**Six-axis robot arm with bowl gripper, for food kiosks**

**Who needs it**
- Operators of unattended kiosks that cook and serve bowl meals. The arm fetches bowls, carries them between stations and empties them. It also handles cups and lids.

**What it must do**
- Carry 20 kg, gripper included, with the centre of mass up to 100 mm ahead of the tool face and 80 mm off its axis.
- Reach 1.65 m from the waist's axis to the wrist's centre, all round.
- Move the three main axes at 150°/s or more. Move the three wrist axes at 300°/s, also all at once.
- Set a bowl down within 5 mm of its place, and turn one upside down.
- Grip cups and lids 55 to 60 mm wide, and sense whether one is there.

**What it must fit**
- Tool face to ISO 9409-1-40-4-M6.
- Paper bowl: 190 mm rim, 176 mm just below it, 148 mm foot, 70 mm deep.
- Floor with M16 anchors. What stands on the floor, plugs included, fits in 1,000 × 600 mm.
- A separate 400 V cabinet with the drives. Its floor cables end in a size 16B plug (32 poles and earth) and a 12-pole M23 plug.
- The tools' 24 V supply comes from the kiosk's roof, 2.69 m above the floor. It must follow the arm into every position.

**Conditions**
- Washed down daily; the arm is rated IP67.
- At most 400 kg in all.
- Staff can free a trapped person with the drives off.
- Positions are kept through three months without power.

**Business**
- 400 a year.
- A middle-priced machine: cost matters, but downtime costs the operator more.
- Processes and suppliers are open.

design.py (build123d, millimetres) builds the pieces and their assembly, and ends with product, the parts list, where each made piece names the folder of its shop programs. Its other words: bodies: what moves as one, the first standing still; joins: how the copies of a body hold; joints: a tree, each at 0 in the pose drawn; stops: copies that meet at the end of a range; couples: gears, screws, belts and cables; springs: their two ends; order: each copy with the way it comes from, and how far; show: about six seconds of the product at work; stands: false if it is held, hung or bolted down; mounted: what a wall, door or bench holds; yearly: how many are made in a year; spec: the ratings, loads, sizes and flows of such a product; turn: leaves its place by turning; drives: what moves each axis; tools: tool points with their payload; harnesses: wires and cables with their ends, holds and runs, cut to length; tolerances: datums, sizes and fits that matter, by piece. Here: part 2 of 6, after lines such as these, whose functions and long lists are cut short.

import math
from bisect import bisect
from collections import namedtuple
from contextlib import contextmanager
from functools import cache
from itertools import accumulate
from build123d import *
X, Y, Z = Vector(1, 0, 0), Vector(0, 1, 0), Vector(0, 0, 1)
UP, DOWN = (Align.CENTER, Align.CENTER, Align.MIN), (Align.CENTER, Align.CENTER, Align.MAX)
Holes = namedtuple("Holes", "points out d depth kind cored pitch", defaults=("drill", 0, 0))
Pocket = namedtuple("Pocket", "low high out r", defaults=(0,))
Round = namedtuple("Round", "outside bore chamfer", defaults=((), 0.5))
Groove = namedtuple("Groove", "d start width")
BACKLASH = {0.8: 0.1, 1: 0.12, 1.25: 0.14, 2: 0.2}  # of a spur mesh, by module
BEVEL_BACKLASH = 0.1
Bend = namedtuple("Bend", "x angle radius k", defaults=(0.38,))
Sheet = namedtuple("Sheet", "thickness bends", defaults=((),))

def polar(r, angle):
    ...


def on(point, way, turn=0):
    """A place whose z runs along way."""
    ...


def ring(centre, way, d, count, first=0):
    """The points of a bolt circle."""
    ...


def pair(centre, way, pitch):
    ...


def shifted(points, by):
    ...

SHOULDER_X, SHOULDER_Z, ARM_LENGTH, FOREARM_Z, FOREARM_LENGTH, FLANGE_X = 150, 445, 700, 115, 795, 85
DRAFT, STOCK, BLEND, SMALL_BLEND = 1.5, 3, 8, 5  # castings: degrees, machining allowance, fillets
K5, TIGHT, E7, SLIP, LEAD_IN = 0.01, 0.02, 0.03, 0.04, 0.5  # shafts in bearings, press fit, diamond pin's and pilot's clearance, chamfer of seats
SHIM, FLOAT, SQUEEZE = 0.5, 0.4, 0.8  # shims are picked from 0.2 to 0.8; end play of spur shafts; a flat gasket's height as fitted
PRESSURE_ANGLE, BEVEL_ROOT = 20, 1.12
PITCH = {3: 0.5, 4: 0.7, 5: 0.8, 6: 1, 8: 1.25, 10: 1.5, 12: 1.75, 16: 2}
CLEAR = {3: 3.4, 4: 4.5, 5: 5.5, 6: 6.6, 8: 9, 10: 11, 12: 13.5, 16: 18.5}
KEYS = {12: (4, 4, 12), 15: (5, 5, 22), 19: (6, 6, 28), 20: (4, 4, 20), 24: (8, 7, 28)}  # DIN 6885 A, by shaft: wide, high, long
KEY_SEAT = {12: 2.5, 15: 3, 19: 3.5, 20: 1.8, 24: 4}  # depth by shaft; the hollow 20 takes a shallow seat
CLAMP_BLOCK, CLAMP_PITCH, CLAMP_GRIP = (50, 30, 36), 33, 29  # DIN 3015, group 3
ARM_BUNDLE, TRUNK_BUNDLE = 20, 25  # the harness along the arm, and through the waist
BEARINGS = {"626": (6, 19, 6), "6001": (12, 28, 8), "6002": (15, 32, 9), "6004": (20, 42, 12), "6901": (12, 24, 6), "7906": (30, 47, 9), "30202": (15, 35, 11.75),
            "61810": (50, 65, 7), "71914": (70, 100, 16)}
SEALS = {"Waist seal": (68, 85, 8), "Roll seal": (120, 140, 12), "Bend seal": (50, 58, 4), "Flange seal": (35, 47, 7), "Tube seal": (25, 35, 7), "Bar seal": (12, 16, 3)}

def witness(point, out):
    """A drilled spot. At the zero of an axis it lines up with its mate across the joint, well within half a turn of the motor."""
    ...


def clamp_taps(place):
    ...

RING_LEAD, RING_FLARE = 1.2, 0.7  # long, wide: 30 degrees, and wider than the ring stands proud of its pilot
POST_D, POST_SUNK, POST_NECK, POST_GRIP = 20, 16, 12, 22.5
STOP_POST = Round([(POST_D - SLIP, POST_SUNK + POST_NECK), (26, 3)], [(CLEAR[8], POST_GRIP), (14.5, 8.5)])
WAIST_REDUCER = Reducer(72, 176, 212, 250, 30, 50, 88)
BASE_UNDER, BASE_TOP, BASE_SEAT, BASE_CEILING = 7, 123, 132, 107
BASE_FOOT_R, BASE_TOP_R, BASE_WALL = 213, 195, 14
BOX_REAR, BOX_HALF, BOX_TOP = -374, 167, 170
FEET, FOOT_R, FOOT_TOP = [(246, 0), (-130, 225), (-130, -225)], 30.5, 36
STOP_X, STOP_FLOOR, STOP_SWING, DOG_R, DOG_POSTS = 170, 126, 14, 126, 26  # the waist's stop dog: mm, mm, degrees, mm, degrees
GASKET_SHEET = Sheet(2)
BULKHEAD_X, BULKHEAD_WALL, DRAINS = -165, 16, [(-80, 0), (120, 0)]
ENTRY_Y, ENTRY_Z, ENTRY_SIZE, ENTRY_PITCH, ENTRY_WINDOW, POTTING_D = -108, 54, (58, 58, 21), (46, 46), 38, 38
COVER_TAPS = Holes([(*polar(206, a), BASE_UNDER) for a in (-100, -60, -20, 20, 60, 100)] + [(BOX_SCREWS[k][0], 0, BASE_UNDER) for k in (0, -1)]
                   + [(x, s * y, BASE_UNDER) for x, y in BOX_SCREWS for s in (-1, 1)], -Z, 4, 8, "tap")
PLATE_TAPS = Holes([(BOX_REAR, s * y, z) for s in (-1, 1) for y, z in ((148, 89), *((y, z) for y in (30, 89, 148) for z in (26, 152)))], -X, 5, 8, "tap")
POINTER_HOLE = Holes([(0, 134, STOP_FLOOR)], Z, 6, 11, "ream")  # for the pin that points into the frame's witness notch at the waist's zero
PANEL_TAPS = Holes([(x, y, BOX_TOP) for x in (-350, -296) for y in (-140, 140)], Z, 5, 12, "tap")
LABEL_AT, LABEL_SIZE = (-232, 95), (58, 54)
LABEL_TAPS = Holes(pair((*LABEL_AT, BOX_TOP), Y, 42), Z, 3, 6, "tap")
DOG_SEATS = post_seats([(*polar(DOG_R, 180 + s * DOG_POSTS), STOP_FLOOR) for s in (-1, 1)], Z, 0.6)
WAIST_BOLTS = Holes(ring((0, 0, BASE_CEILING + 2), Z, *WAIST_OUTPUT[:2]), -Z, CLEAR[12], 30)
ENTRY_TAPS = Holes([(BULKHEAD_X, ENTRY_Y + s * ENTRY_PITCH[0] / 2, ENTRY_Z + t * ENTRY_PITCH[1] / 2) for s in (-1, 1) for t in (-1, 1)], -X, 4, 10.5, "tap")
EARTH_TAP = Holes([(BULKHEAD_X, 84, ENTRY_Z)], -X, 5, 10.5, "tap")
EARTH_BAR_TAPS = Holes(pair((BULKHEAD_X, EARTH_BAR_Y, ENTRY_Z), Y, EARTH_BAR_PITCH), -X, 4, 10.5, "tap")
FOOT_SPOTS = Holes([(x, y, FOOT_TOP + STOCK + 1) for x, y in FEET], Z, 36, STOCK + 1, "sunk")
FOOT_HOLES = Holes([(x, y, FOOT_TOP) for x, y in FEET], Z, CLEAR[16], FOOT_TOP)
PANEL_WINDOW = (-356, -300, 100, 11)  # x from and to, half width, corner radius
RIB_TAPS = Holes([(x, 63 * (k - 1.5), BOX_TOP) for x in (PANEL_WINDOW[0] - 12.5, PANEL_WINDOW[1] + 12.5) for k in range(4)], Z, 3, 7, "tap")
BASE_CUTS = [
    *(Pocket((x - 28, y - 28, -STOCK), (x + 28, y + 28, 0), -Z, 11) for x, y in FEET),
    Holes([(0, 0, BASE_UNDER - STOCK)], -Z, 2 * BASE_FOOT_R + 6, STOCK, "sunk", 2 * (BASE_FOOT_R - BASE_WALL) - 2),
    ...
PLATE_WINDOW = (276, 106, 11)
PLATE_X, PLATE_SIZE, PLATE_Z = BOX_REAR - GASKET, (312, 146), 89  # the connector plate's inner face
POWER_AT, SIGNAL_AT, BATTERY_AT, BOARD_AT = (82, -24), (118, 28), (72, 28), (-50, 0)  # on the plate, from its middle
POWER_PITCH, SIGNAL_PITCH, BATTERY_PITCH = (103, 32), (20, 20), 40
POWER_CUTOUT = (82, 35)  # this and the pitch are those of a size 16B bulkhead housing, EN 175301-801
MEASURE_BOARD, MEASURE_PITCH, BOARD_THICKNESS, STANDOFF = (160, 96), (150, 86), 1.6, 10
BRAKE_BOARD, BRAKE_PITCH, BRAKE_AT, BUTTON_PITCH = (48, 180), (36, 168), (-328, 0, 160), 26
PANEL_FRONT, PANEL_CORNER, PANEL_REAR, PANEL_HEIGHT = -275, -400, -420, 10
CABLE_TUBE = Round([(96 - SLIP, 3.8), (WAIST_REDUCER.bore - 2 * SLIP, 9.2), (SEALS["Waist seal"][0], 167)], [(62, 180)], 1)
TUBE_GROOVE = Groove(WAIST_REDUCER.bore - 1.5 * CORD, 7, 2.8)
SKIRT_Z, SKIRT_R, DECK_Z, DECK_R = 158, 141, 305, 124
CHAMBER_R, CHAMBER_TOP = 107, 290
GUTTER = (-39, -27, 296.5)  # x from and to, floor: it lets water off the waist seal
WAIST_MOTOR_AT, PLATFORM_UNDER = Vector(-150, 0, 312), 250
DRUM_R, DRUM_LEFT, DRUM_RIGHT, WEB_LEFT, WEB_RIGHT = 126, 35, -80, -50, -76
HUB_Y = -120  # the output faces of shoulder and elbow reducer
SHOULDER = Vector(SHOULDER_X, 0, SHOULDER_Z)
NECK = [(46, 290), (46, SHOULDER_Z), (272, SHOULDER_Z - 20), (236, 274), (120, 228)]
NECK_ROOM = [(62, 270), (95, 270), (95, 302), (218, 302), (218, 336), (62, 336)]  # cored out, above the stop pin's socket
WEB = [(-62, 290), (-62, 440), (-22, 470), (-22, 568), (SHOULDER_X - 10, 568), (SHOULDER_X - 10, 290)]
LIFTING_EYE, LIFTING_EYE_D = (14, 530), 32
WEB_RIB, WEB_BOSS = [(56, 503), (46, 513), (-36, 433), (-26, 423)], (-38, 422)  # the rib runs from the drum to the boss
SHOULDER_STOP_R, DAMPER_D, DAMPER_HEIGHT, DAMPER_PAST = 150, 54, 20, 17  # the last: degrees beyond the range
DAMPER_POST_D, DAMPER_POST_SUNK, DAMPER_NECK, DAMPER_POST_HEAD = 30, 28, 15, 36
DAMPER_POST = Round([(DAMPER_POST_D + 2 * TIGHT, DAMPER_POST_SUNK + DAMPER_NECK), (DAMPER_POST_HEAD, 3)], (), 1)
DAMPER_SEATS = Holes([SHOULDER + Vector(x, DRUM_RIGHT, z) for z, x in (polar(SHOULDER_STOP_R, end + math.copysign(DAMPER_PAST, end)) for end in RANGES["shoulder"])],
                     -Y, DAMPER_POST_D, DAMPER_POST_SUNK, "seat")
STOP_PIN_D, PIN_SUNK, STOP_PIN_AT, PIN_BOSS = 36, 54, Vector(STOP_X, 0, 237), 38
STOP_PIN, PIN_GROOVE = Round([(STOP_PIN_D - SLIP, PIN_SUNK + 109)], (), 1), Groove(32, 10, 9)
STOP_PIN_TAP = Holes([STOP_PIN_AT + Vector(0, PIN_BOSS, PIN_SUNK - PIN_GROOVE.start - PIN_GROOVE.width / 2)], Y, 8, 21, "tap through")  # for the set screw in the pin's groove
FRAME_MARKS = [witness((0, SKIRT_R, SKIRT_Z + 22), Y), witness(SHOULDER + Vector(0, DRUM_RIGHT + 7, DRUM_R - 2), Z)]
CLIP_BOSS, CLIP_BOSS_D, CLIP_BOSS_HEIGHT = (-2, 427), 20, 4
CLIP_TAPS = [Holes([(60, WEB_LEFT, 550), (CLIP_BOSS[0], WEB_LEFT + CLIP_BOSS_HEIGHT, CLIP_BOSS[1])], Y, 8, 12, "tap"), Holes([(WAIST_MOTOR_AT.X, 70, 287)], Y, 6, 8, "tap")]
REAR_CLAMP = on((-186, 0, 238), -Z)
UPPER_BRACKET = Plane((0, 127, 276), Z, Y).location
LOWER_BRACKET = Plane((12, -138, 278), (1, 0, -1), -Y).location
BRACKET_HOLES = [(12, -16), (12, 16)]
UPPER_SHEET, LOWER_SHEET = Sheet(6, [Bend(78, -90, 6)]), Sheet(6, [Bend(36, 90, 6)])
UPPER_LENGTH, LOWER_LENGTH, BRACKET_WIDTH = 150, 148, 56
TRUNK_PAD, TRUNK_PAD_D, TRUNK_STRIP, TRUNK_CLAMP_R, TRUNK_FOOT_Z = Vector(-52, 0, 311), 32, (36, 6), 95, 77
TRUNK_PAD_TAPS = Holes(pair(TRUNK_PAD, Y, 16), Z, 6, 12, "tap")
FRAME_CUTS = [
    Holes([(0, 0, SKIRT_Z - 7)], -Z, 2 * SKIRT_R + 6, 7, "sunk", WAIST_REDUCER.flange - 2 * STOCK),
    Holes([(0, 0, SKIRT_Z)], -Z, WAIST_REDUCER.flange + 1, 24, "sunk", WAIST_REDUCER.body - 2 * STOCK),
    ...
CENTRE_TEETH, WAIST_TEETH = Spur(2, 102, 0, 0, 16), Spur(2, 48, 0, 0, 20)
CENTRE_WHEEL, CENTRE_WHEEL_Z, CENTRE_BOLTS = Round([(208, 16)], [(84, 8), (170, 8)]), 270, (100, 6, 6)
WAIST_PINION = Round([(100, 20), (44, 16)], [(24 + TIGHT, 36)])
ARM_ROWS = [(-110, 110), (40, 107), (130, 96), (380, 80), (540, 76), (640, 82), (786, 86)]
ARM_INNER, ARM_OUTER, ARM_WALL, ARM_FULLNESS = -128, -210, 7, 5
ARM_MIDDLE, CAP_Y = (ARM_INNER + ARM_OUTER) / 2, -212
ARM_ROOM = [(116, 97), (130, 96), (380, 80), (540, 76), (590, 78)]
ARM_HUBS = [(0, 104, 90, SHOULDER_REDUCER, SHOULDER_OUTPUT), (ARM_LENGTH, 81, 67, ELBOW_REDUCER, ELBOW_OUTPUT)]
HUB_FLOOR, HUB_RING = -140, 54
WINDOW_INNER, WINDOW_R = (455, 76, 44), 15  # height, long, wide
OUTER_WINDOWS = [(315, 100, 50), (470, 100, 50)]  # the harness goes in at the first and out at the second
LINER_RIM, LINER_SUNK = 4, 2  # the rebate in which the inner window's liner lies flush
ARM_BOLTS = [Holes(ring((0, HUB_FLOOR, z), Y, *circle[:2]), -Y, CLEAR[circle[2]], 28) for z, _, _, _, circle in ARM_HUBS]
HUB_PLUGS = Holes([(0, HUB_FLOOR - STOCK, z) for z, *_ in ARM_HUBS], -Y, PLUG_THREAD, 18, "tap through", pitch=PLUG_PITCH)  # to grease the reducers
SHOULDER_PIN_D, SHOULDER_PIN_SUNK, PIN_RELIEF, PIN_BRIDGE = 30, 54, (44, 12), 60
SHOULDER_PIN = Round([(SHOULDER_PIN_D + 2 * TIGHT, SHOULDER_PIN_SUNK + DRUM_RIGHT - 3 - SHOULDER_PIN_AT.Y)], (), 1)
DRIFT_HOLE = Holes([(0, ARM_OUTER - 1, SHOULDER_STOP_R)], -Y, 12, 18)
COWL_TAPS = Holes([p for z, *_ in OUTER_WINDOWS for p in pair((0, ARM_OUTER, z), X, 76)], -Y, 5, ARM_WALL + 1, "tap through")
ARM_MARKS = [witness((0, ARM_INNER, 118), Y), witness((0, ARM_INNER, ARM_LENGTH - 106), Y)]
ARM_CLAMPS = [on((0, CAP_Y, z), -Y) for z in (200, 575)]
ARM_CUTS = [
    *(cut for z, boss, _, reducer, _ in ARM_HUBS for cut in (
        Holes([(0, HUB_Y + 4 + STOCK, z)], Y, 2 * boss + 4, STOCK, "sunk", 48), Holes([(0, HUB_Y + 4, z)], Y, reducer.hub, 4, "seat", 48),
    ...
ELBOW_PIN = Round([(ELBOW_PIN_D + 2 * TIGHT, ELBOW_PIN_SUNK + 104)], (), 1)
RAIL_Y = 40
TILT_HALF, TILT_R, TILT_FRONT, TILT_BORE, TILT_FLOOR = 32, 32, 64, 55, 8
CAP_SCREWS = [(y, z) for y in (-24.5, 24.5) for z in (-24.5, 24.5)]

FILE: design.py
# The flange's bearings stand back to back on a shoulder of the cap, with load centres 47 apart. One shim preloads them, another sets the wheel's mesh.
FLANGE_BEARINGS_X, SPINDLE_X, CAP_X, CAP_PLATE, WHEEL_DISH = (24, 53), 21, 25, 6, 14.5
CAP_SEAT, CAP_LENGTH, TOOL_FACE = BEARINGS["7906"][1] - TIGHT, TILT_FRONT + CAP_PLATE - CAP_X, FLANGE_X - SPINDLE_X
FLANGE_CAP = Round([(TILT_BORE - TIGHT, TILT_FRONT - CAP_X), (84, CAP_PLATE)], [(CAP_SEAT, 8), (41, 20), (CAP_SEAT, 17)])
FLANGE_CAP_HOLES, CAP_MARK = Holes([(x, y, CAP_LENGTH) for x, y in CAP_SCREWS], Z, CLEAR[5], CAP_PLATE), witness((4 - TILT_HALF, 0, CAP_LENGTH), Z)
# ISO 9409-1-40-4-M6: 50 spigot, 25 recess, four M6 on a circle of 40, a 6 dowel
TOOL_FLANGE = Round([(30 + K5, 41), (SEALS["Flange seal"][0], 9), (50 - SLIP, 14)])
TOOL_TAPS, TOOL_DOWEL = Holes(ring(Z * TOOL_FACE, Z, 40, 4, 45), Z, 6, 10, "tap"), Holes([(0, 20, TOOL_FACE)], Z, 6, 8, "ream")
WHEEL_BOLTS, WHEEL_PIN = ring((0, 0, 0), Z, 20, 6), (5, 16)  # a spring pin and five screws
WHEEL_TAPS, FLANGE_MARK = Holes(WHEEL_BOLTS[1:], -Z, 5, 11, "tap"), witness((-25, 0, TOOL_FACE - 9), -X)
TOOL_FLANGE_CUTS = [Holes([Z * TOOL_FACE], Z, 25, 8, "seat"), TOOL_TAPS, TOOL_DOWEL, WHEEL_TAPS, Holes(WHEEL_BOLTS[:1], -Z, WHEEL_PIN[0], 10)]
WHEEL_HOLES = [Holes(shifted(points, Z * WHEEL_DISH), -Z, d, SPINDLE_X - SHIM - WHEEL_DISH) for points, d in ((WHEEL_BOLTS[1:], CLEAR[5]), (WHEEL_BOLTS[:1], WHEEL_PIN[0]))]

# ---- Gripper, in the tool's frame
BOX_LOW, BOX_HIGH, BOX_WIDTH, BOX_DEPTH, BOX_WALL, BACK_PLATE = -82, 184, 120, 104, 3, 12
CUP_Z, BOX_DRAFT = 126, 1
HOSE_D, SLEEVE_D = 39, 48  # corrugated conduit NW 29, slim enough to wind round the forearm, simplified; the cloth sleeve from the roof
BOX_REAR_Z, PLATE_INSET = -2, BOX_WALL + 0.2  # the plate sits on the flange's spigot and closes the box; its lugs stand inside the rim
BOX_SEAT, PLATE_LUGS = BOX_REAR_Z + BACK_PLATE, 10
BOX_SHELL, LUG_TOP = BOX_DEPTH - BOX_SEAT, BACK_PLATE + PLATE_LUGS
BOX_HOLES = [Holes(pair((0, y, PLATE_LUGS / 2), X, 70), out, CLEAR[4], BOX_WALL + 1) for y, out in ((BOX_HIGH, Y), (BOX_LOW, -Y))]
BOX_TAPS = [Holes(shifted(holes.points, Z * BACK_PLATE - holes.out * PLATE_INSET), holes.out, 4, 9, "tap") for holes in BOX_HOLES]
GRIPPER_BODY, GRIPPER_SCREWS = (108, 48, 70), [(y, z) for y in (-36, 36) for z in (-31, 31)]
# As drawn the bands lie on the bowl's neck, and each jaw has 2.5 left to squeeze it with. Open, they pass over its rim with 7 to spare,
# so the arm lowers them round a standing bowl and lifts them off one that it has set down.
JAW_Y, JAW_TOP, JAW_TRAVEL = 8, 96, (-2.5, 32.5)
JAW_SLIDER, JAW_RAIL = (-48, 20), 13  # each jaw runs in a slot of its own, past the other
CUP_BODY, CUP_POST_PITCH, CUP_POST_LENGTH, CUP_PIN_PITCH, CUP_STROKE = (32, 100, 26), 88, 54, 70, 8
SENSOR_AT, SENSOR_THREAD, SENSOR_NOSE, SENSOR_LENS = (34, 129), (8, 30), (4, 22), (9, 9)  # diameter and length of each step
LENS_SOCKET = Holes([(0, 0, 0)], -Z, SENSOR_NOSE[0] + 0.1, 4, "sunk")  # bonded on the sensor's nose
HOLDER_SIZE, HOLDER_SHEET, HOLDER_PITCH = (14, 36), Sheet(6), 24
HOLDER_SCREWS = Holes(pair((*SENSOR_AT, BOX_DEPTH), Y, HOLDER_PITCH), Z, 4, 0)
BOWL_X, BOWL_RIM, BOWL_NECK, BOWL_FOOT, BOWL_DEPTH = 321, 95, 88, 74, 70
BAND_HEIGHT, BAND_Y, FINGER_END, FINGER_HEIGHT, FINGER_SCREWS = 22, 13, 218, 36, (182, 202)
CUP_POST, CUP_PIN = Round([(10, CUP_POST_LENGTH)], (), 0.3), Round([(5, 5), (3.8, 1.5), (7, 24), (4, 8), (5, 22)], (), 0.5)  # the pin: thread, relief, shank, neck, tip
PIN_FLATS = [Pocket((-8, y, 6.5), (8, y + 7, 12.5), -Z, 3) for y in (-10, 3)]  # for a 6 spanner
# The hose ends in an elbow on the box's far side, so that it passes beside the fork as the wrist bends. A steel angle on the plate takes its pull
FITTING_AT, FITTING_THREAD, FITTING_NECK, FITTING_BORE = Vector(-55, CUP_Z, 48), 32, 42, 26
FITTING_KNEE, FITTING_ANGLE, FITTING_DIP, FITTING_CUFF = 60, 90, 17, (30, 56)  # out to the bend; degrees from the side wall's normal, and under the level; the cuff from and to
FITTING_SHEET, FITTING_FOOT = Sheet(4, [Bend(0, 90, 4)]), 30
FITTING_TAPS = Holes(pair((FITTING_AT.X + FITTING_FOOT, FITTING_AT.Y, BACK_PLATE), Y, 40), Z, 5, BACK_PLATE, "tap through")
BACK_PLATE_CUTS = [
    Pocket((-72, BOX_LOW + 18, BACK_PLATE), (72, BOX_HIGH - 18, LUG_TOP), Z, 11), Pocket((-22, BOX_HIGH - 32, BACK_PLATE), (22, BOX_HIGH + 12, LUG_TOP), Z, 11),
    Holes([(0, 0, 0)], -Z, 50, 2, "seat"), Holes([(0, 20, 2)], -Z, 6, 6.5, "ream"),
    Holes(ring((0, 0, BACK_PLATE), Z, 40, 4, 45), Z, CLEAR[6], BACK_PLATE), Holes(ring((0, 0, BACK_PLATE), Z, 40, 4, 45), Z, 11, 6.5, "sunk"),
    FITTING_TAPS,
    Holes([(y, z, BACK_PLATE) for y, z in GRIPPER_SCREWS], Z, 5, BACK_PLATE, "tap through"),
    Holes(pair((0, CUP_Z, BACK_PLATE), Y, CUP_POST_PITCH), Z, CLEAR[4], BACK_PLATE)]

# ---- Hose retractor, in the elbow's frame
RAIL_FROM, RAIL_TO, RAIL_Z, RAIL_SECTION = -150, 260, 272, (40, 24)
HOSE_AXIS = Vector(0, RAIL_Y, 340)
RAIL_FEET, SEAT_SCREWS_X = (-36, 152), (238, 252)
SPRING_FROM, SPRING_TO, SEAT_FROM, SEAT_TO = 44, 275, 230, 280  # the spring ends deep in its seat
RETRACTOR_STROKE = (-62, 165)
HOSE_CLAMP_D, HOSE_CLAMP_LENGTH, HOSE_CLAMP_PITCH, HOSE_CLAMP_GRIP = 72, 26, 66, 44
SPRING_WIRE, SPRING_D, SPRING_COILS, SPRING_FREE = 4, 68, 9, 305  # 13 N on the rear stop, 82 as drawn, 264 on the front one
COLLAR_RISE = 36  # degrees: the collar points at the reel

# ---- Spring reel under the kiosk's roof. Its guide ring lies on the waist's axis, so that the waist turns without drawing on the hose
REEL_R, REEL_PITCH, REEL_HALF, REEL_RIM = 180, 66, 104, 215  # radius and pitch of the hose's coils; half width and radius of the drum
REEL_CLAMP, REEL_EYE = -70, 44  # along the axle: the hose's clamp and the guide ring
REEL_GUIDE_Z, REEL_Z, ROOF_Z = 2200, 2450, 2690
REEL_TURNS, REEL_WRAP = (-180, 600), 620  # degrees: it winds in 0.6 m and pays out 1.9 m; the hose on the drum as drawn
REEL = Plane((REEL_R, REEL_EYE, REEL_Z), X, -Y).location


def on_reel(angle):
    """The hose's place so many degrees along the drum from its clamp; y runs with it."""
    return Rot(0, 0, 180 - REEL_WRAP + angle) * Pos(REEL_R, 0, REEL_CLAMP + REEL_PITCH * angle / 360)


# ---------------------------------------------------------------- features

def rod(point, way, d, length, mode=Mode.ADD):
    with Locations(on(point, way)):
        Cylinder(d / 2, length, align=UP, mode=mode)


def boss(point, way, d, length, mode=Mode.ADD):
    """A cast boss or recess that narrows along way."""
    with Locations(on(point, way)):
        Cone(d / 2, d / 2 - length * math.tan(math.radians(DRAFT)), length, align=UP, mode=mode)


def block(low, high, mode=Mode.ADD):
    low, high = Vector(low), Vector(high)
    with Locations((low + high) / 2):
        Box(*(high - low), mode=mode)


def oblong(plane, u0, u1, v0, v1, r):
    with BuildSketch(plane) as sketch:
        with Locations(((u0 + u1) / 2, (v0 + v1) / 2)):
            RectangleRounded(u1 - u0, v1 - v0, r) if r else Rectangle(u1 - u0, v1 - v0)
    return sketch.sketch


def outline(plane, corners, r=0):
    with BuildSketch(plane) as sketch:
        with BuildLine():
            Polyline(*corners, close=True)
        make_face()
        if r:
            fillet(sketch.vertices(), r)
    return sketch.sketch


def drawn(sketch, way, length, mode=Mode.ADD, draft=DRAFT):
    """A sketch drawn out of the parting, with draft."""
    face = sketch.face()
    extrude(face if face.normal_at().dot(way) > 0 else -face, length, taper=draft, mode=mode)


def housing(rows, mode=Mode.ADD):
    """A loft along x through rounded rectangles."""
    loft([oblong(Plane.YZ.offset(x), *sizes).face() for x, *sizes in rows], ruled=True, mode=mode)


def spun(corners, place=Location(), mode=Mode.ADD):
    """A body of revolution through corners (diameter, z)."""
    revolve(place * outline(Plane.XZ, [(d / 2, z) for d, z in corners]), place.z_axis, mode=mode)


def contour(steps, chamfer, bore=False, start=0):
    """The corners (diameter, z) along a row of steps, each free edge chamfered; bores under 12 and screw holes stay as drilled."""
    sign, air = (-1, math.inf) if bore else (1, 0)
    corners, z = [], start
    for k, (d, length) in enumerate(steps):
        before, after = (steps[i][0] if 0 <= i < len(steps) else air for i in (k - 1, k + 1))
        first, last = (max(0, min(chamfer * (not bore or round(d) >= 12 and d not in CLEAR.values()), sign * (d - other) / 4, length / 3)) for other in (before, after))
        corners += [(d - 2 * sign * first, z)] * (first > 0) + [(d, z + first), (d, z + length - last)] + [(d - 2 * sign * last, z + length)] * (last > 0)
        z += length
    return corners


def turned(piece):
    outside = contour(piece.outside, piece.chamfer)
    spun(outside + (contour(piece.bore, piece.chamfer, True) or [(0, 0), (0, outside[-1][1])])[::-1])


def machine(*cuts):
    """Takes holes, pockets and grooves out of the part that is being built."""
    for cut in cuts:
        if isinstance(cut, Groove):
            spun([(cut.d, cut.start), (cut.d + 12, cut.start), (cut.d + 12, cut.start + cut.width), (cut.d, cut.start + cut.width)], mode=Mode.SUBTRACT)
            continue
        if isinstance(cut, Pocket):
            plane = Plane(on((0, 0, 0), cut.out))
            (u0, u1), (v0, v1), (w0, w1) = map(sorted, zip(*(plane.to_local_coords(Vector(p)) for p in (cut.low, cut.high))))
            extrude(oblong(plane.offset(w0), u0, u1, v0, v1, cut.r), w1 - w0, mode=Mode.SUBTRACT)
            continue
        d, depth = cut.d, cut.depth
        corners = [(d, 0), (d, depth)]
        if cut.kind == "tap":
            corners += [(d - PITCH[d], depth), (d - PITCH[d], depth + 2 * PITCH[d])]
        elif cut.kind == "seat":
            corners[:1] = [(d + 2 * LEAD_IN, 0), (d, LEAD_IN)]
        elif cut.kind == "lead":
            corners[0] = (d + 2 * RING_FLARE, 0)
        elif cut.kind == "countersink":
            corners = [(d, 0), (d - 2 * depth, depth)]
        with BuildPart(mode=Mode.PRIVATE) as cutter:
            spun([(left := cut.cored * (cut.kind == "ring"), 0), *corners, (left, corners[-1][1])])
        with Locations(*(on(p, -cut.out) for p in cut.points)):
            add(cutter.part, mode=Mode.SUBTRACT)


def bolt_holes(circle, z, depth, first=0, out=Z):
    return Holes(ring((0, 0, z), Z, *circle[:2], first), out, CLEAR[circle[2]], depth)


def key_seat(d, z):
    """The seat of a key on the +x side of a shaft."""
    wide, _, long = KEYS[d]
    return Pocket((d / 2 - KEY_SEAT[d], -wide / 2, z - long / 2), (d / 2 + 0.5, wide / 2, z + long / 2), X, wide / 2 - 0.01)


def keyway_top(d):
    return d / 2 - KEY_SEAT[d] + KEYS[d][1] + 0.2


def keyway(d, start, end):
    block((0, -KEYS[d][0] / 2, start), (keyway_top(d), KEYS[d][0] / 2, end), Mode.SUBTRACT)


def flank(module, teeth, shift, backlash, root=1.25):
    """(radius, angle from the tooth's middle) along an involute flank, from the root to past the tip."""
    alpha, r = math.radians(PRESSURE_ANGLE), module * teeth / 2
    base, low, high = r * math.cos(alpha), r + module * (shift - root), r + module * (shift + 1.05)
    half = (module * (math.pi / 2 + 2 * shift * math.tan(alpha)) - backlash / 2) / (2 * r) + math.tan(alpha) - alpha
    start = max(base, low)
    radii = [low] * (low < base) + [start + (high - start) * f for f in (0, 0.15, 0.4, 0.7, 1)]
    return [(q, math.degrees(half - math.tan(a := math.acos(min(base / q, 1))) + a)) for q in radii]


def tooth_gap(side):
    """The gap between two teeth, from the points of one flank; it lies about the x axis."""
    with BuildSketch() as gap:
        with BuildLine():
            for s in (1, -1):
                points = [(u, s * v) for u, v in side]
                Spline(*points[-5:])
                if len(points) > 5:
                    Line(*points[:2])
            (u0, v0), (u1, v1) = side[0], side[-1]
            Line((u0, v0), (u0, -v0))
            Polyline((u1, v1), (u1 + v1 / 2, 0), (u1, -v1))
        make_face()
    return gap.sketch


def spur_teeth(gear):
    """Cuts the teeth; one stands on +x."""
    with BuildPart(mode=Mode.PRIVATE) as gap:
        extrude(Pos(0, 0, gear.start) * tooth_gap([polar(r, 180 / gear.teeth - a) for r, a in flank(*gear[:3], BACKLASH[gear.module])]), gear.width, dir=Z)
    with PolarLocations(0, gear.teeth, 180 / gear.teeth):
        add(gap.part, mode=Mode.SUBTRACT)


def cone_angle(gear):
    return math.atan2(gear.teeth, gear.mate)


def on_cone(gear, height, toe=False):
    """(diameter, distance from the apex) of a point so many modules above a bevel gear's pitch cone, at heel or toe."""
    angle, r = cone_angle(gear), gear.module * gear.teeth / 2
    f = 1 - toe * gear.width * math.sin(angle) / r
    h = (height + gear.shift) * gear.module
    return 2 * f * (r + h * math.cos(angle)), f * (r / math.tan(angle) - h * math.sin(angle))


def bevel_flank(gear):
    """(height above the pitch cone, half width) of a tooth gap at the heel: the involute of the back cone."""
    teeth = gear.teeth / math.cos(cone_angle(gear))
    return [(u - gear.module * teeth / 2, v) for u, v in (polar(r, 180 / teeth - a) for r, a in flank(gear.module, teeth, gear.shift, BEVEL_BACKLASH, BEVEL_ROOT))]


def bevel_span(gear):
    """Where the tooth gaps run out at toe and heel, as parts of the cone's length."""
    toe = on_cone(gear, 1, True)[1] / on_cone(gear, 1 if gear.teeth > gear.mate else -BEVEL_ROOT)[1]
    return toe - 0.02, 1.02


def bevel_teeth(gear):
    """Cuts straight bevel teeth whose apex is the origin; one stands on +x."""
    angle, r = cone_angle(gear), gear.module * gear.teeth / 2
    heel, side = Vector(r, 0, r / math.tan(angle)), bevel_flank(gear)
    with BuildPart(mode=Mode.PRIVATE) as gap:
        loft([(Plane(heel * f, (math.cos(angle), 0, -math.sin(angle)), heel) * tooth_gap([(u * f, v * f) for u, v in side])).face()
              for f in bevel_span(gear)], ruled=True)
    with PolarLocations(0, gear.teeth, 180 / gear.teeth):
        add(gap.part, mode=Mode.SUBTRACT)


def bend_length(sheet, bend):
    return math.radians(abs(bend.angle)) * (bend.radius + bend.k * sheet.thickness)


def after_bends(sheet, count):
    """Where the flat comes to lie beyond the first bends."""
    place = Location()
    for bend in sheet.bends[:count]:
        half, centre = bend_length(sheet, bend) / 2, sheet.thickness + bend.radius if bend.angle > 0 else -bend.radius
        place *= Pos(bend.x - half, 0, centre) * Rot(0, -bend.angle, 0) * Pos(-bend.x - half, 0, -centre)
    return place


def folded(blank, sheet):
    """A sheet piece from its flat blank; the bends run along y."""
    def between(x0, x1):
        return (blank & oblong(Plane.XY, x0, x1, -1000, 1000, 0)).faces()

    edges = [-1000, *(bend.x + s * bend_length(sheet, bend) / 2 for bend in sheet.bends for s in (-1, 1)), 1000]
    with BuildPart() as part:
        for k in range(len(sheet.bends) + 1):
            place = after_bends(sheet, k)
            for face in between(*edges[2 * k:2 * k + 2]):
                extrude(place * face, sheet.thickness, dir=place.z_axis.direction)
            for bend in sheet.bends[k:k + 1]:
                x, centre = edges[2 * k + 1], sheet.thickness + bend.radius if bend.angle > 0 else -bend.radius
                for face in between(x, edges[2 * k + 2]):
                    span = face.bounding_box()
                    revolve(place * oblong(Plane.YZ.offset(x), span.min.Y, span.max.Y, 0, sheet.thickness, 0),
                            Axis((x, 0, centre), (0, -bend.angle, 0)).located(place), abs(bend.angle))
    return part.part


def oval(x, wide, high, fullness, slope):
    """A section across x. Fullness 2 is an ellipse, 6 nearly square; both halves lean in from z = 0 by the draft."""
    edges, lean = [], min(slope * high, 0.6 * wide)
    turns = [k * math.pi / 400 for k in range(401)]
    rise = [abs(math.sin(t)) ** (2 / fullness) if 0 < k < 400 else 0 for k, t in enumerate(turns)]
    fine = [((wide - lean * r) * math.copysign(abs(math.cos(t)) ** (2 / fullness), math.cos(t)), high * r) for t, r in zip(turns, rise)]
    run = [0, *accumulate(math.dist(a, b) for a, b in zip(fine, fine[1:]))]
    spots = [(bisect(run, s := run[-1] * k / 12) - 1, s) for k in range(1, 12)]
    points = [fine[0], *([a + (b - a) * (s - run[i]) / (run[i + 1] - run[i]) for a, b in zip(fine[i], fine[i + 1])] for i, s in spots), fine[-1]]
    for side in (1, -1):
        ways = [Vector(0, -lean, way * side * high).normalized() * (run[-1] / 12) for way in (1, -1)]
        edges.append(Edge.make_spline([Vector(x, y, side * z) for y, z in points], ways, parameters=list(range(13)), scale=False))
    return Wire(edges)


def barrel(row, depth, about):
    """Rows that close a link's end as a barrel about y or z."""
    x, wide, high, fullness = row
    return [(x + depth * (1 - math.sqrt(1 - f * f)), wide * (f if about == "z" else 1), high * (1 - 1.3 * (1 - f) ** 4 if about == "z" else f), fullness)
            for f in (0.12, 0.2, 0.3, 0.4, 0.5, 0.6, 0.7, 0.8, 0.87, 0.93, 0.97, 0.99, 1)]


def flowing(rows, plane=Plane.XY):
    """A smooth link along x through rows (x, half width, half height, fullness), lofted at even steps."""
    steps = [math.hypot(b[0] - a[0], max(abs(b[1] - a[1]), abs(b[2] - a[2]))) for a, b in zip(rows, rows[1:])]
    rates = [[(v - u) / h for u, v in zip(a, b)] for a, b, h in zip(rows, rows[1:], steps)]
    slopes = [rates[0], *([2 * p * q / (p + q) if p * q > 0 else 0 for p, q in zip(a, b)] for a, b in zip(rates, rates[1:])), rates[-1]]
    even, count = [], min(max(round(sum(steps) / 15), 20), 40)
    for i in range(count):
        s, k = i * sum(steps) / (count - 1), 0
        while k < len(steps) - 1 and s > steps[k]:
            s, k = s - steps[k], k + 1
        t, h = s / steps[k], steps[k]
        even.append([(1 + 2 * t) * (1 - t) ** 2 * a + t * (1 - t) ** 2 * h * p + t * t * (3 - 2 * t) * b + t * t * (t - 1) * h * q
                     for a, b, p, q in zip(rows[k], rows[k + 1], slopes[k], slopes[k + 1])])
    near = [(even[max(k - 1, 0)], even[min(k + 1, count - 1)]) for k in range(count)]
    steep = [min(math.hypot(1, (b[1] - a[1]) / (b[0] - a[0])), 4) for a, b in near]
    return Solid.make_loft([plane * oval(*row, math.tan(math.radians(DRAFT)) * s) for row, s in zip(even, steep)])


# ---------------------------------------------------------------- base

@cache
def base_skin():
    parting = BASE_UNDER - STOCK
    plane = Plane.XY.offset(parting)
    with BuildPart() as part:
        with Locations((0, 0, parting)):
            Cone(BASE_FOOT_R, BASE_TOP_R, BASE_TOP - parting, align=UP)
        fillet(part.edges().sort_by(Axis.Z)[-1], 16)
        with BuildPart() as box:  # connector box, hollowed in front for the stop pin's way
            drawn(oblong(plane, BOX_REAR - 5.8, -100, -BOX_HALF, BOX_HALF, 10), Z, BOX_TOP + STOCK - parting)
            fillet(box.edges().group_by(Axis.Z)[-1], 8)
            spun([(0, BASE_TOP), (396, BASE_TOP), (416, BOX_TOP + 5), (0, BOX_TOP + 5)], mode=Mode.SUBTRACT)
        for x, y in FEET:
            reach, turn = math.hypot(x, y), Rot(0, 0, math.degrees(math.atan2(y, x)))
            with BuildSketch(plane, mode=Mode.PRIVATE) as lug:
                with BuildLine():
                    u, v = polar(FOOT_R, 65)
                    Polyline((reach + u, v), (165, 70), (165, -70), (reach + u, -v))
                    ThreePointArc((reach + u, -v), (reach + FOOT_R, 0), (reach + u, v))
                make_face()
            drawn(turn * lug.sketch, Z, FOOT_TOP + STOCK - parting)
            fillet(part.edges(Select.NEW), BLEND)
            boss((x, y, parting), -Z, 52, parting + STOCK)
            for side in (-29, 29):  # gussets
                loft([(turn * oblong(Plane.XY.offset(FOOT_TOP), 170, reach - 6, side - 7, side + 7, 4)).face(),
                      (turn * oblong(Plane.XY.offset(BASE_TOP - 12), 172, 194, side - 5, side + 5, 4)).face()], ruled=True)
        boss((0, 0, BASE_TOP), Z, 200, BASE_SEAT + 4 + STOCK - BASE_TOP)
        for x, y, _ in DOG_SEATS[0].points:
            boss((x, y, BASE_TOP), Z, 40, STOP_FLOOR + STOCK - BASE_TOP)
        boss((*POINTER_HOLE.points[0][:2], BASE_TOP), Z, 22, STOP_FLOOR + STOCK - BASE_TOP)
    return part.part


@cache
def base_hollow():
    parting = BASE_UNDER - STOCK
    plane = Plane.XY.offset(parting)
    with BuildPart() as room:
        with Locations((0, 0, parting)):
            Cone(BASE_FOOT_R - BASE_WALL, BASE_TOP_R - BASE_WALL + 2, BASE_CEILING - parting, align=UP)
        fillet(room.edges().sort_by(Axis.Z)[-1], 8)
        for front, top in ((-105, BASE_CEILING), (-216, BOX_TOP - 12)):
            with BuildPart() as box:
                drawn(oblong(plane, BOX_REAR + BASE_WALL, front, BASE_WALL - BOX_HALF, BOX_HALF - BASE_WALL, 14), Z, top - parting)
                fillet(box.edges().group_by(Axis.Z)[-1], 5)
        rod((0, 0, BASE_CEILING), Z, 58, 34)
        with BuildSketch(Plane((BOX_REAR - 8, 0, PLATE_Z), Y, X)):
            RectangleRounded(*PLATE_WINDOW)
        extrude(amount=40)
    return room.part


@cache
def base_room():
    """The hollow, less the bulkhead and the bosses under blind holes."""
    with BuildPart() as room:
        add(base_hollow())
        block((BULKHEAD_X - STOCK, -BASE_FOOT_R, 0), (BULKHEAD_X + BULKHEAD_WALL, BASE_FOOT_R, BASE_TOP), Mode.SUBTRACT)
        extrude(oblong(Plane.YZ.offset(BULKHEAD_X - STOCK), *(at + s * ENTRY_WINDOW / 2 for at in (ENTRY_Y, ENTRY_Z) for s in (-1, 1)), 16), BULKHEAD_WALL + STOCK)
        for x, y, _ in DOG_SEATS[0].points:
            boss((x, y, BASE_TOP), -Z, 30, 36, Mode.SUBTRACT)
        for p in PANEL_TAPS.points:
            boss(p, -Z, 18, 20, Mode.SUBTRACT)
    return room.part

@cache
def make_base():
    with BuildPart() as part:
        add(base_skin())
        add(base_room(), mode=Mode.SUBTRACT)
        machine(*BASE_CUTS, FOOT_SPOTS, FOOT_HOLES, WAIST_BOLTS, PLATE_TAPS, ENTRY_TAPS, EARTH_TAP, EARTH_BAR_TAPS)
    return part.part


def pierce(points, d):
    with Locations(*(tuple(p)[:2] for p in points)):
        Circle(d / 2, mode=Mode.SUBTRACT)


def corners_of(centre, pitch):
    return [(centre[0] + s * pitch[0] / 2, centre[1] + t * pitch[1] / 2) for s in (-1, 1) for t in (-1, 1)]


COVER_SHEET, PLATE_SHEET, DOG_SHEET, LABEL_SHEET, FOAM_SHEET = Sheet(2), Sheet(4), Sheet(POST_NECK), Sheet(1), Sheet(3)


def base_plan(inset, mode=Mode.ADD):
    Circle(BASE_FOOT_R - inset, mode=mode)
    add(oblong(Plane.XY, BOX_REAR + inset, -100, inset - BOX_HALF, BOX_HALF - inset, 8), mode=mode)


def base_cover_blank(window=False):
    with BuildSketch() as blank:
        base_plan(0)
        if window:
            base_plan(BASE_WALL, Mode.SUBTRACT)
            add(oblong(Plane.XY, BULKHEAD_X, BULKHEAD_X + BULKHEAD_WALL, -BOX_HALF, BOX_HALF, 0))
            pierce(COVER_TAPS.points, CLEAR[4])
        else:
            pierce(DRAINS, 8)
    return blank.sketch


COVER_SINKS = Holes(shifted(COVER_TAPS.points, -Z * BASE_UNDER), -Z, 9, 2.25, "countersink")


@cache
def make_base_cover():
    with BuildPart() as part:
        add(folded(base_cover_blank(), PLATE_SHEET))
        machine(Holes(COVER_SINKS.points, -Z, CLEAR[4], PLATE_SHEET.thickness), COVER_SINKS)
    return part.part


@cache
def make_base_gasket():
    return folded(base_cover_blank(True), GASKET_SHEET)


PLATE = Plane((PLATE_X - PLATE_SHEET.thickness, 0, PLATE_Z), Y, X).location
POWER_TAPS = Holes([(*p, 0) for p in corners_of(POWER_AT, POWER_PITCH)], -Z, 4, PLATE_SHEET.thickness, "tap through")
SIGNAL_TAPS = Holes([(*p, 0) for p in corners_of(SIGNAL_AT, SIGNAL_PITCH)], -Z, 3, PLATE_SHEET.thickness, "tap through")
BATTERY_TAPS = Holes(pair((*BATTERY_AT, PLATE_SHEET.thickness), Y, BATTERY_PITCH), Z, 3, PLATE_SHEET.thickness, "tap through")
BOARD_TAPS = Holes([(*p, PLATE_SHEET.thickness) for p in corners_of(BOARD_AT, MEASURE_PITCH)], Z, 3, PLATE_SHEET.thickness, "tap through")
PLATE_CUTS = [POWER_TAPS, SIGNAL_TAPS, BATTERY_TAPS, BOARD_TAPS]  # their screws go in with thread sealant


def plate_blank(window=False):
    with BuildSketch() as blank:
        RectangleRounded(*PLATE_SIZE, 6)
        pierce([(y, z - PLATE_Z) for _, y, z in PLATE_TAPS.points], CLEAR[5])
        if window:
            RectangleRounded(*PLATE_WINDOW, mode=Mode.SUBTRACT)
        else:
            with Locations(POWER_AT):
                RectangleRounded(*POWER_CUTOUT, 2, mode=Mode.SUBTRACT)
            pierce([SIGNAL_AT], 19)
    return blank.sketch


@cache
def make_connector_plate():
    with BuildPart() as part:
        add(folded(plate_blank(), PLATE_SHEET))
        machine(*PLATE_CUTS)
    return part.part


@cache
def make_plate_gasket():
    return folded(plate_blank(True), GASKET_SHEET)


HOOD_REAR, HOOD_FRONT = -620, -270
HOOD_SHEET = Sheet(2, [Bend(22, 90, 2), Bend(184, -90, 2), Bend(586, -90, 2), Bend(748, 90, 2)])
HOOD_FLAT = 770


def hood_blank():
    with BuildSketch() as blank:
        add(oblong(Plane.XY, 0, HOOD_FLAT, HOOD_REAR, HOOD_FRONT, 4))
        add(oblong(Plane.XY, HOOD_FLAT / 2 - BOX_HALF, HOOD_FLAT / 2 + BOX_HALF, BOX_REAR - 8, 0, 6), mode=Mode.SUBTRACT)
        pierce([(x, y) for x in (9, HOOD_FLAT - 9) for y in (HOOD_REAR + 30, HOOD_FRONT - 30)], CLEAR[6])
    return blank.sketch


@cache
def make_cable_hood():
    """The white cladding over the floor cables' plugs; its four screws into the kiosk's floor are left out"""
    return folded(hood_blank(), HOOD_SHEET)


BUTTONS = [(0, BUTTON_PITCH * (k - 2.5)) for k in range(6)]


PANEL_WALL, PANEL_SINK, FOAM_GAP, KEYPAD = 2.5, 4, 2, (22, 154, 1)
# The keypad lies in a well, under a guard that carries the warning labels and comes off with one thumb screw
KEYPAD_Z, GUARD_Z = PANEL_HEIGHT - 3.5, PANEL_HEIGHT - 0.5
GUARD_SCREW, GUARD_HALF = Vector(-402, 0, GUARD_Z), 128
PANEL_SCREWS, RIB_SCREWS = (shifted(taps.points, Z * (PANEL_HEIGHT - BOX_TOP)) for taps in (PANEL_TAPS, RIB_TAPS))


def panel_plan(inset=0):
    with BuildSketch() as plan:
        with BuildLine():
            Polyline((PANEL_CORNER, -165), (PANEL_FRONT, -163), (PANEL_FRONT, 163), (PANEL_CORNER, 165))
            ThreePointArc((PANEL_CORNER, 165), (PANEL_REAR, 0), (PANEL_CORNER, -165))
        make_face()
        fillet(plan.vertices(), 12)
        if inset:
            offset(amount=-inset)
    return plan.sketch


def window_plan(grow, z=0):
    x0, x1, half, r = PANEL_WINDOW
    return oblong(Plane.XY.offset(z), x0 - grow, x1 + grow, -half - grow, half + grow, r + grow)


def keypad_plan(grow=0):
    return oblong(Plane.XY, -KEYPAD[0] / 2 - grow, KEYPAD[0] / 2 + grow, -KEYPAD[1] / 2 - grow, KEYPAD[1] / 2 + grow, 6 + grow)


def guard_plan(grow=0):
    with BuildSketch() as plan:
        add(panel_plan(8 - grow))
        add(oblong(Plane.XY, PANEL_REAR, PANEL_FRONT, -GUARD_HALF - grow, GUARD_HALF + grow, 0), mode=Mode.INTERSECT)
        fillet(plan.vertices(), 6 + grow)
    return plan.sketch


def guard_blank():
    with BuildSketch() as blank:
        add(guard_plan())
        pierce([GUARD_SCREW], CLEAR[4])
    return blank.sketch


@cache
def make_button_guard():
    return folded(guard_blank(), COVER_SHEET)


@cache
def panel_skin():
    with BuildPart() as part:
        drawn(panel_plan(), Z, PANEL_HEIGHT)
        fillet(part.edges().group_by(Axis.Z)[-1], 4)
        drawn(Pos(0, 0, PANEL_HEIGHT) * guard_plan(0.4), -Z, PANEL_HEIGHT - GUARD_Z, Mode.SUBTRACT)
        rod(GUARD_SCREW, -Z, 5, 7, Mode.SUBTRACT)
        drawn(Pos(BRAKE_AT[0], 0, PANEL_HEIGHT) * keypad_plan(0.5), -Z, PANEL_HEIGHT - KEYPAD_Z, Mode.SUBTRACT)
        for p in PANEL_SCREWS:
            boss(p, -Z, 11, PANEL_SINK, Mode.SUBTRACT)
        for p in RIB_SCREWS:
            boss(p, -Z, 6.8, PANEL_SINK, Mode.SUBTRACT)
    return part.part


@cache
def make_brake_panel():
    x, _, z = BRAKE_AT
    ceiling, foot = PANEL_HEIGHT - PANEL_WALL, z + BOARD_THICKNESS - BOX_TOP
    with BuildPart() as part:
        add(panel_skin())
        with BuildPart(mode=Mode.SUBTRACT) as room:
            drawn(panel_plan(PANEL_WALL), Z, ceiling)
            with BuildPart(mode=Mode.SUBTRACT):  # the rib that presses the foam gasket
                drawn(window_plan(4.5, ceiling), -Z, ceiling - FOAM_GAP)
                drawn(window_plan(2.3, FOAM_GAP), Z, ceiling - FOAM_GAP, Mode.SUBTRACT)
            drawn(Pos(x, 0, ceiling) * keypad_plan(2.7), -Z, ceiling - KEYPAD_Z + 2, Mode.SUBTRACT)
            fillet(room.edges().group_by(Axis.Z)[-1], PANEL_WALL / 2)
            for p in PANEL_SCREWS:
                boss(p, -Z, 15, PANEL_HEIGHT, Mode.SUBTRACT)
            for p in RIB_SCREWS:
                boss(p, -Z, 10.6, PANEL_HEIGHT, Mode.SUBTRACT)
            boss(GUARD_SCREW, -Z, 10.4, 8.8, Mode.SUBTRACT)
        for u, v in corners_of((x, 0), BRAKE_PITCH):  # posts for the board
            boss((u, v, ceiling), -Z, 8.6, ceiling - foot)
            rod((u, v, foot), Z, 4, 5, Mode.SUBTRACT)
            boss((u, v, foot + 5), Z, 4, ceiling - foot - 5, Mode.SUBTRACT)
        machine(Holes([(x + u, v, KEYPAD_Z) for u, v in BUTTONS], Z, 14, PANEL_WALL), Holes(PANEL_SCREWS, Z, CLEAR[5], PANEL_HEIGHT), Holes(RIB_SCREWS, Z, CLEAR[3], PANEL_HEIGHT))
    return part.part


def panel_gasket_blank():
    with BuildSketch() as blank:
        add(window_plan(7))
        add(window_plan(0), mode=Mode.SUBTRACT)
    return blank.sketch


@cache
def make_panel_gasket():  # closed-cell
    return folded(panel_gasket_blank(), FOAM_SHEET)


@cache
def make_keypad():
    """Seals the six buttons."""
    with BuildPart() as part:
        extrude(keypad_plan(), KEYPAD[2])
        for p in BUTTONS:
            spun([(0, 0), (10, 0), (8, 0.8), (0, 0.8)], Pos(*p, KEYPAD[2]))
    return part.part


def rating_blank():
    with BuildSketch() as blank:
        RectangleRounded(*LABEL_SIZE, 4)
        pierce(shifted(LABEL_TAPS.points, -Vector(LABEL_AT)), CLEAR[3])
    return blank.sketch


@cache
def make_rating_plate():
    return folded(rating_blank(), LABEL_SHEET)


def circuit_board(size, pitch):
    with BuildPart() as part:
        with BuildSketch():
            Rectangle(*size)
            pierce(corners_of((0, 0), pitch), 3.2)
        extrude(amount=BOARD_THICKNESS)
    return part.part


@cache
def make_measurement_board():
    return circuit_board(MEASURE_BOARD, MEASURE_PITCH)


@cache
def make_brake_board():
    return circuit_board(BRAKE_BOARD, BRAKE_PITCH)


def round_piece(piece, *cuts):
    with BuildPart() as part:
        turned(piece)
        machine(*cuts)
    return part.part


@cache
def make_cable_tube():
    return round_piece(CABLE_TUBE, TUBE_GROOVE)


def stop_dog_blank():
    def arc_slot(middle, half, width, mode=Mode.ADD):
        SlotArc(Edge.make_circle(DOG_R, start_angle=middle - half, end_angle=middle + half), width, mode=mode)
    with BuildSketch() as blank:
        arc_slot(180, DOG_POSTS + STOP_SWING + 1, 40)
        add(oblong(Plane.XY, -STOP_X - 16, -DOG_R, -16, 16, 4))
        fillet([v for v in blank.vertices() if abs(v.Y) < 17 and v.X > -STOP_X], 4)
        for side in (-1, 1):
            arc_slot(180 + side * DOG_POSTS, STOP_SWING - 0.15, POST_D + 0.6, Mode.SUBTRACT)
    return blank.sketch


@cache
def make_stop_dog():
    """The stop pin pushes its tongue until the slots end, which lets the waist reach a half turn both ways."""
    return folded(stop_dog_blank(), DOG_SHEET)


# ---------------------------------------------------------------- frame

def both_ways(sketch, left, right, r):
    """A cast body on both sides of the parting y = 0, with rounded edges."""
    with BuildPart() as body:
        drawn(sketch, Y, left)
        drawn(sketch, -Y, right)
        ends = body.edges().group_by(Axis.Y)
        fillet(ends[0] + ends[-1], r)
    return body.part


def side_plan(x0, x1, z0, z1, r):
    return oblong(Plane.XZ, x0, x1, z0, z1, r)


@cache
def frame_web(left):
    """The web behind the shoulder, before the lifting eye is cut."""
    with BuildPart() as web:
        drawn(outline(Plane.XZ, WEB, 22), -Y, -WEB_RIGHT)
        fillet(web.edges().group_by(Axis.Y)[0], 5)
        if left:
            split(bisect_by=Plane.XZ.offset(-left))
    return web.part


@cache
def frame_skin():
    x, _, top = WAIST_MOTOR_AT
    with BuildPart() as part:
        with BuildSketch(Plane.XZ) as skirt:
            with BuildLine():
                Polyline((DECK_R, DECK_Z), (0, DECK_Z), (0, SKIRT_Z - STOCK), (SKIRT_R, SKIRT_Z - STOCK), (SKIRT_R, SKIRT_Z + 32))
                TangentArc((SKIRT_R, SKIRT_Z + 32), (DECK_R, DECK_Z), tangent=(0, 1))
            make_face()
            fillet(skirt.vertices().sort_by_distance((DECK_R, DECK_Z))[0], 9)
        revolve(axis=Axis.Z)
        for side in (1, -1):  # the deck's draft
            split(bisect_by=Plane(Pos(0, 0, DECK_Z) * Rot(side * DRAFT, 0, 0)), keep=Keep.BOTTOM)
        add(both_ways(outline(Plane.XZ, NECK, 20), DRUM_LEFT - 6, -WEB_RIGHT, 12))
        fillet(part.edges(Select.NEW), BLEND)
        add(both_ways(Plane.XZ * Pos(SHOULDER_X, SHOULDER_Z) * Face(Wire.make_circle(DRUM_R)), DRUM_LEFT, STOCK - DRUM_RIGHT, 3))
        fillet(part.edges(Select.NEW), BLEND)
        add(both_ways(side_plan(x - 70, x + 70, PLATFORM_UNDER, top + 5, 10), 70, 70, 6))
        fillet(part.edges(Select.NEW), SMALL_BLEND)
        add(frame_web(WEB_LEFT))
        add(both_ways(side_plan(STOP_X - 64, STOP_X + PIN_BOSS, STOP_PIN_AT.Z - 4, 290, 14), PIN_BOSS, PIN_BOSS, 10))
        fillet(part.edges(Select.NEW), 3)
        add(both_ways(side_plan(-214, -158, REAR_CLAMP.position.Z - 4, 262, 5), 18, 18, 3))
        fillet(part.edges(Select.NEW), BLEND)
        drawn(side_plan(-44, 54, 268, DECK_Z + 2, 12), Y, UPPER_BRACKET.position.Y + STOCK)
        add(both_ways(side_plan(TRUNK_PAD.X - 9, TRUNK_PAD.X + 9, CHAMBER_TOP + 4, TRUNK_PAD.Z + STOCK, 2), TRUNK_PAD_D / 2 - 1, TRUNK_PAD_D / 2 - 1, 1))
        drawn(side_plan(*GUTTER, DECK_Z + 14, 2), Y, SKIRT_R, Mode.SUBTRACT, -DRAFT)
        pad = (LOWER_BRACKET * Pos(18, 0, STOCK)).position
        boss((pad.X, -100, pad.Z), -Y, 72, -100 - pad.Y)
        boss((-18, WEB_LEFT - 1, 372), Y, 72, 9)
        fillet(part.edges(Select.NEW), BLEND)
        drawn(outline(Plane.XZ.offset(1 - WEB_LEFT), WEB_RIB), Y, 11, draft=15)
        boss((WEB_BOSS[0], WEB_LEFT - 1, WEB_BOSS[1]), Y, 34, 14)
        boss((CLIP_BOSS[0], WEB_LEFT - 1, CLIP_BOSS[1]), Y, CLIP_BOSS_D, CLIP_BOSS_HEIGHT + 1)
        for p in DAMPER_SEATS.points:
            boss((p.X, WEB_RIGHT + 14, p.Z), -Y, DAMPER_D + 2, WEB_RIGHT + 14 - DRUM_RIGHT + STOCK)
            boss((p.X, WEB_LEFT - 1, p.Z), Y, 38, 11)
        spun([(0, STOCK), (186, STOCK), (236, DRUM_LEFT), (0, DRUM_LEFT)], on(SHOULDER, Y), Mode.SUBTRACT)  # dish round the motor
        for angle in (16, 90, 164):
            u, v = polar(102, angle)
            boss(SHOULDER + Vector(u, 0, v), Y, 26, 27)
            boss(SHOULDER + Vector(u, 27, v), -Y, 12, 3, Mode.SUBTRACT)
        boss((LIFTING_EYE[0], WEB_RIGHT, LIFTING_EYE[1]), Y, LIFTING_EYE_D, WEB_LEFT - WEB_RIGHT, Mode.SUBTRACT)
        spun([(0, 0), (180, 0), (177, 44), (104, 44), (101, 83), (102, 86), (0, 86)], on(SHOULDER + Y * (DRUM_RIGHT - STOCK), Y), Mode.SUBTRACT)
    return part.part


def frame_room():
    """The waist's gear chamber."""
    seat, bore = WAIST_REDUCER.flange - 2 * STOCK, WAIST_REDUCER.body - 2 * STOCK
    with BuildPart() as room:
        spun([(0, SKIRT_Z - STOCK), (seat, SKIRT_Z - STOCK), (seat, SKIRT_Z + 21), (bore, SKIRT_Z + 21), (bore, SKIRT_Z + 42), (2 * CHAMBER_R, SKIRT_Z + 46),
              (2 * CHAMBER_R, CHAMBER_TOP), (64, CHAMBER_TOP), (64, DECK_Z + 3), (0, DECK_Z + 3)])
        rod(WAIST_MOTOR_AT - Z * 51, Z, 102, 57)
        boss(WAIST_MOTOR_AT - Z * 51, -Z, 22, 3.5)  # under the pinion's screw
        add(both_ways(outline(Plane.XZ, NECK_ROOM, 10), 8, 40, 6))
    return room.part


@cache
def make_frame():
    with BuildPart() as part:
        add(frame_skin())
        add(frame_room(), mode=Mode.SUBTRACT)
        machine(*FRAME_CUTS, STOP_PIN_TAP, *CLIP_TAPS, *FRAME_MARKS)
    return part.part


def gear_piece(piece, teeth, *cuts, keyed=False):
    with BuildPart() as part:
        turned(piece)
        spur_teeth(teeth)
        machine(*cuts)
        if keyed:
            keyway(round(piece.bore[0][0]), 0, piece.bore[0][1])
    return part.part


CENTRE_WHEEL_HOLES = bolt_holes(CENTRE_BOLTS, 8, 8)


@cache
def make_centre_wheel():
    return gear_piece(CENTRE_WHEEL, CENTRE_TEETH, CENTRE_WHEEL_HOLES)


@cache
def make_waist_pinion():
    return gear_piece(WAIST_PINION, WAIST_TEETH, keyed=True)


@cache
def make_stop_pin():
    return round_piece(STOP_PIN, PIN_GROOVE)


@cache
def make_elbow_stop_pin():
    return round_piece(ELBOW_PIN)


@cache
def make_stop_post():
    return round_piece(STOP_POST)


@cache
def make_shoulder_stop_pin():
    return round_piece(SHOULDER_PIN)


@cache
def make_damper_post():
    return round_piece(DAMPER_POST)


DAMPER = Round([(DAMPER_D, DAMPER_HEIGHT)], [(DAMPER_POST_D - 0.5, DAMPER_NECK + 0.5), (DAMPER_POST_HEAD + 0.5, DAMPER_HEIGHT - DAMPER_NECK - 0.5)], 1)


@cache
def make_damper():
    return round_piece(DAMPER)


def bracket_blank(length):
    with BuildSketch() as blank:
        add(oblong(Plane.XY, 0, length, -BRACKET_WIDTH / 2, BRACKET_WIDTH / 2, 6))
        pierce(BRACKET_HOLES, CLEAR[6])
    return blank.sketch


UPPER_CLAMP, LOWER_CLAMP = (after_bends(sheet, 1) * Pos(length - 16, 0, sheet.thickness) * Rot(0, 0, 90)
                            for sheet, length in ((UPPER_SHEET, UPPER_LENGTH), (LOWER_SHEET, LOWER_LENGTH)))
UPPER_CLAMP_TAPS, LOWER_CLAMP_TAPS = (clamp_taps(place)._replace(depth=UPPER_SHEET.thickness, kind="tap through") for place in (UPPER_CLAMP, LOWER_CLAMP))


@cache
def make_upper_cable_bracket():
    with BuildPart() as part:
        add(folded(bracket_blank(UPPER_LENGTH), UPPER_SHEET))
        machine(UPPER_CLAMP_TAPS)
    return part.part


@cache
def make_lower_cable_bracket():
    with BuildPart() as part:
        add(folded(bracket_blank(LOWER_LENGTH), LOWER_SHEET))
        machine(LOWER_CLAMP_TAPS)
    return part.part


# The carrier's blank starts at the pad's middle: lip, upright beside the trunk, and the foot that the clamp hangs under
TRUNK_KNEE, TRUNK_SIDE = 2 * TRUNK_STRIP[1], TRUNK_BUNDLE / 2 + 1  # outer radius of the bends; from the axis to the upright
TRUNK_BEND = bend_length(Sheet(TRUNK_STRIP[1]), Bend(0, 90, TRUNK_STRIP[1]))
TRUNK_LIP, TRUNK_DROP = -TRUNK_PAD.X - TRUNK_SIDE - TRUNK_KNEE, TRUNK_PAD.Z + TRUNK_STRIP[1] - TRUNK_FOOT_Z - 2 * TRUNK_KNEE
TRUNK_SHEET = Sheet(TRUNK_STRIP[1], [Bend(x, -90, TRUNK_STRIP[1]) for x in (TRUNK_LIP + TRUNK_BEND / 2, TRUNK_LIP + TRUNK_DROP + 1.5 * TRUNK_BEND)])
TRUNK_CLAMP_X = TRUNK_LIP + TRUNK_DROP + 2 * TRUNK_BEND + TRUNK_CLAMP_R - TRUNK_SIDE - TRUNK_KNEE
SPIRAL_CLAMP = after_bends(TRUNK_SHEET, 2) * Pos(TRUNK_CLAMP_X, 0, TRUNK_SHEET.thickness)
SPIRAL_CLAMP_TAPS = clamp_taps(SPIRAL_CLAMP)._replace(depth=TRUNK_SHEET.thickness, kind="tap through")


def trunk_carrier_blank():
    with BuildSketch() as blank:
        add(oblong(Plane.XY, -9, TRUNK_CLAMP_X + CLAMP_BLOCK[0] / 2 + 1, -TRUNK_STRIP[0] / 2, TRUNK_STRIP[0] / 2, 6))
        pierce(shifted(TRUNK_PAD_TAPS.points, -TRUNK_PAD), CLEAR[6])
    return blank.sketch


@cache
def make_trunk_carrier():
    with BuildPart() as part:
        add(folded(trunk_carrier_blank(), TRUNK_SHEET))
        machine(SPIRAL_CLAMP_TAPS)
    return part.part


# ---------------------------------------------------------------- lower arm

ARM_PLANE = Plane((0, ARM_MIDDLE, 0), Z, Y)


def arm_rows(rows, wall=0):
    return [(z, wide - wall, (ARM_INNER - ARM_OUTER) / 2 - wall, ARM_FULLNESS) for z, wide in rows]


@cache
def arm_skin():
    first, *rows, last = arm_rows(ARM_ROWS)
    with BuildPart() as part:
        add(flowing([*barrel(first, first[1], "z"), *rows, *barrel(last, -last[1], "z")[::-1]], ARM_PLANE))
        for z, r, pocket, _, _ in ARM_HUBS:
            boss((0, ARM_MIDDLE + 4, z), Y, 2 * r, HUB_Y + STOCK - ARM_MIDDLE)
            fillet(part.edges(Select.NEW), BLEND)
            boss((0, ARM_MIDDLE - 4, z), -Y, 2 * r, ARM_MIDDLE - 4 - CAP_Y + STOCK)
            fillet(part.edges(Select.NEW), BLEND)
            boss((0, CAP_Y - STOCK, z), Y, 2 * pocket, HUB_FLOOR - CAP_Y, Mode.SUBTRACT)
            boss((0, HUB_Y + 4 + STOCK, z), -Y, 50, STOCK + 9, Mode.SUBTRACT)
        for clamp in ARM_CLAMPS:
            spun([(0, -12), (62, -12), (60, STOCK), (0, STOCK)], clamp * Rot(0, 0, 90))
            fillet(part.edges(Select.NEW), SMALL_BLEND)
    return part.part


def arm_window(window, y):
    z, long, wide = window
    return oblong(Plane.XZ.offset(-y), -wide / 2, wide / 2, z - long / 2, z + long / 2, WINDOW_R)


@cache
def arm_room():
    with BuildPart() as room:
        add(flowing(arm_rows(ARM_ROOM, ARM_WALL), ARM_PLANE))
        bridge = oblong(Plane.XZ.offset(-ARM_INNER), -PIN_BRIDGE / 2, PIN_BRIDGE / 2, 0, SHOULDER_STOP_R + PIN_BRIDGE / 2, PIN_BRIDGE / 2 - 1)
        extrude(bridge, ARM_INNER - ARM_OUTER, dir=-Y, mode=Mode.SUBTRACT)
        for clamp in ARM_CLAMPS:
            for p in clamp_taps(clamp).points:
                boss(p, -clamp.z_axis.direction, 18, 20, Mode.SUBTRACT)
        extrude(arm_window(WINDOW_INNER, ARM_MIDDLE), 45, dir=Y)
        for window in OUTER_WINDOWS:
            extrude(arm_window(window, ARM_MIDDLE), 45, dir=-Y)
    return room.part


@cache
def make_lower_arm():
    with BuildPart() as part:
        add(arm_skin())
        add(arm_room(), mode=Mode.SUBTRACT)
        machine(*ARM_CUTS, *ARM_BOLTS, HUB_PLUGS, COWL_TAPS, DRIFT_HOLE, *ARM_MARKS)
    return part.part


LINER_DEPTH, LINER_WALL, LINER_PLAY = 26, 2, 1.2


@cache
def make_window_liner():
    """Closes the inner window against splashes. Its rim lies on z = 0, and is bonded into the rebate."""
    _, long, wide = WINDOW_INNER

    def plan(z, grow):
        return oblong(Plane.XY.offset(z), -wide / 2 - grow, wide / 2 + grow, -long / 2 - grow, long / 2 + grow, WINDOW_R + grow)
    with BuildPart() as part:
        extrude(plan(0, LINER_RIM - 0.3), LINER_SUNK)
        for inset, mode in ((0, Mode.ADD), (LINER_WALL, Mode.SUBTRACT)):
            with BuildPart(mode=mode) as cup:
                extrude(plan(LINER_SUNK, -LINER_PLAY - inset), inset - LINER_DEPTH)
                fillet(cup.edges().group_by(Axis.Z)[0], 8 - inset)
    return part.part


COWL_HEIGHTS, COWL_WALL, COWL_EAR = (37, 11), 2.5, 3  # the heights: at its mouth, at its far end
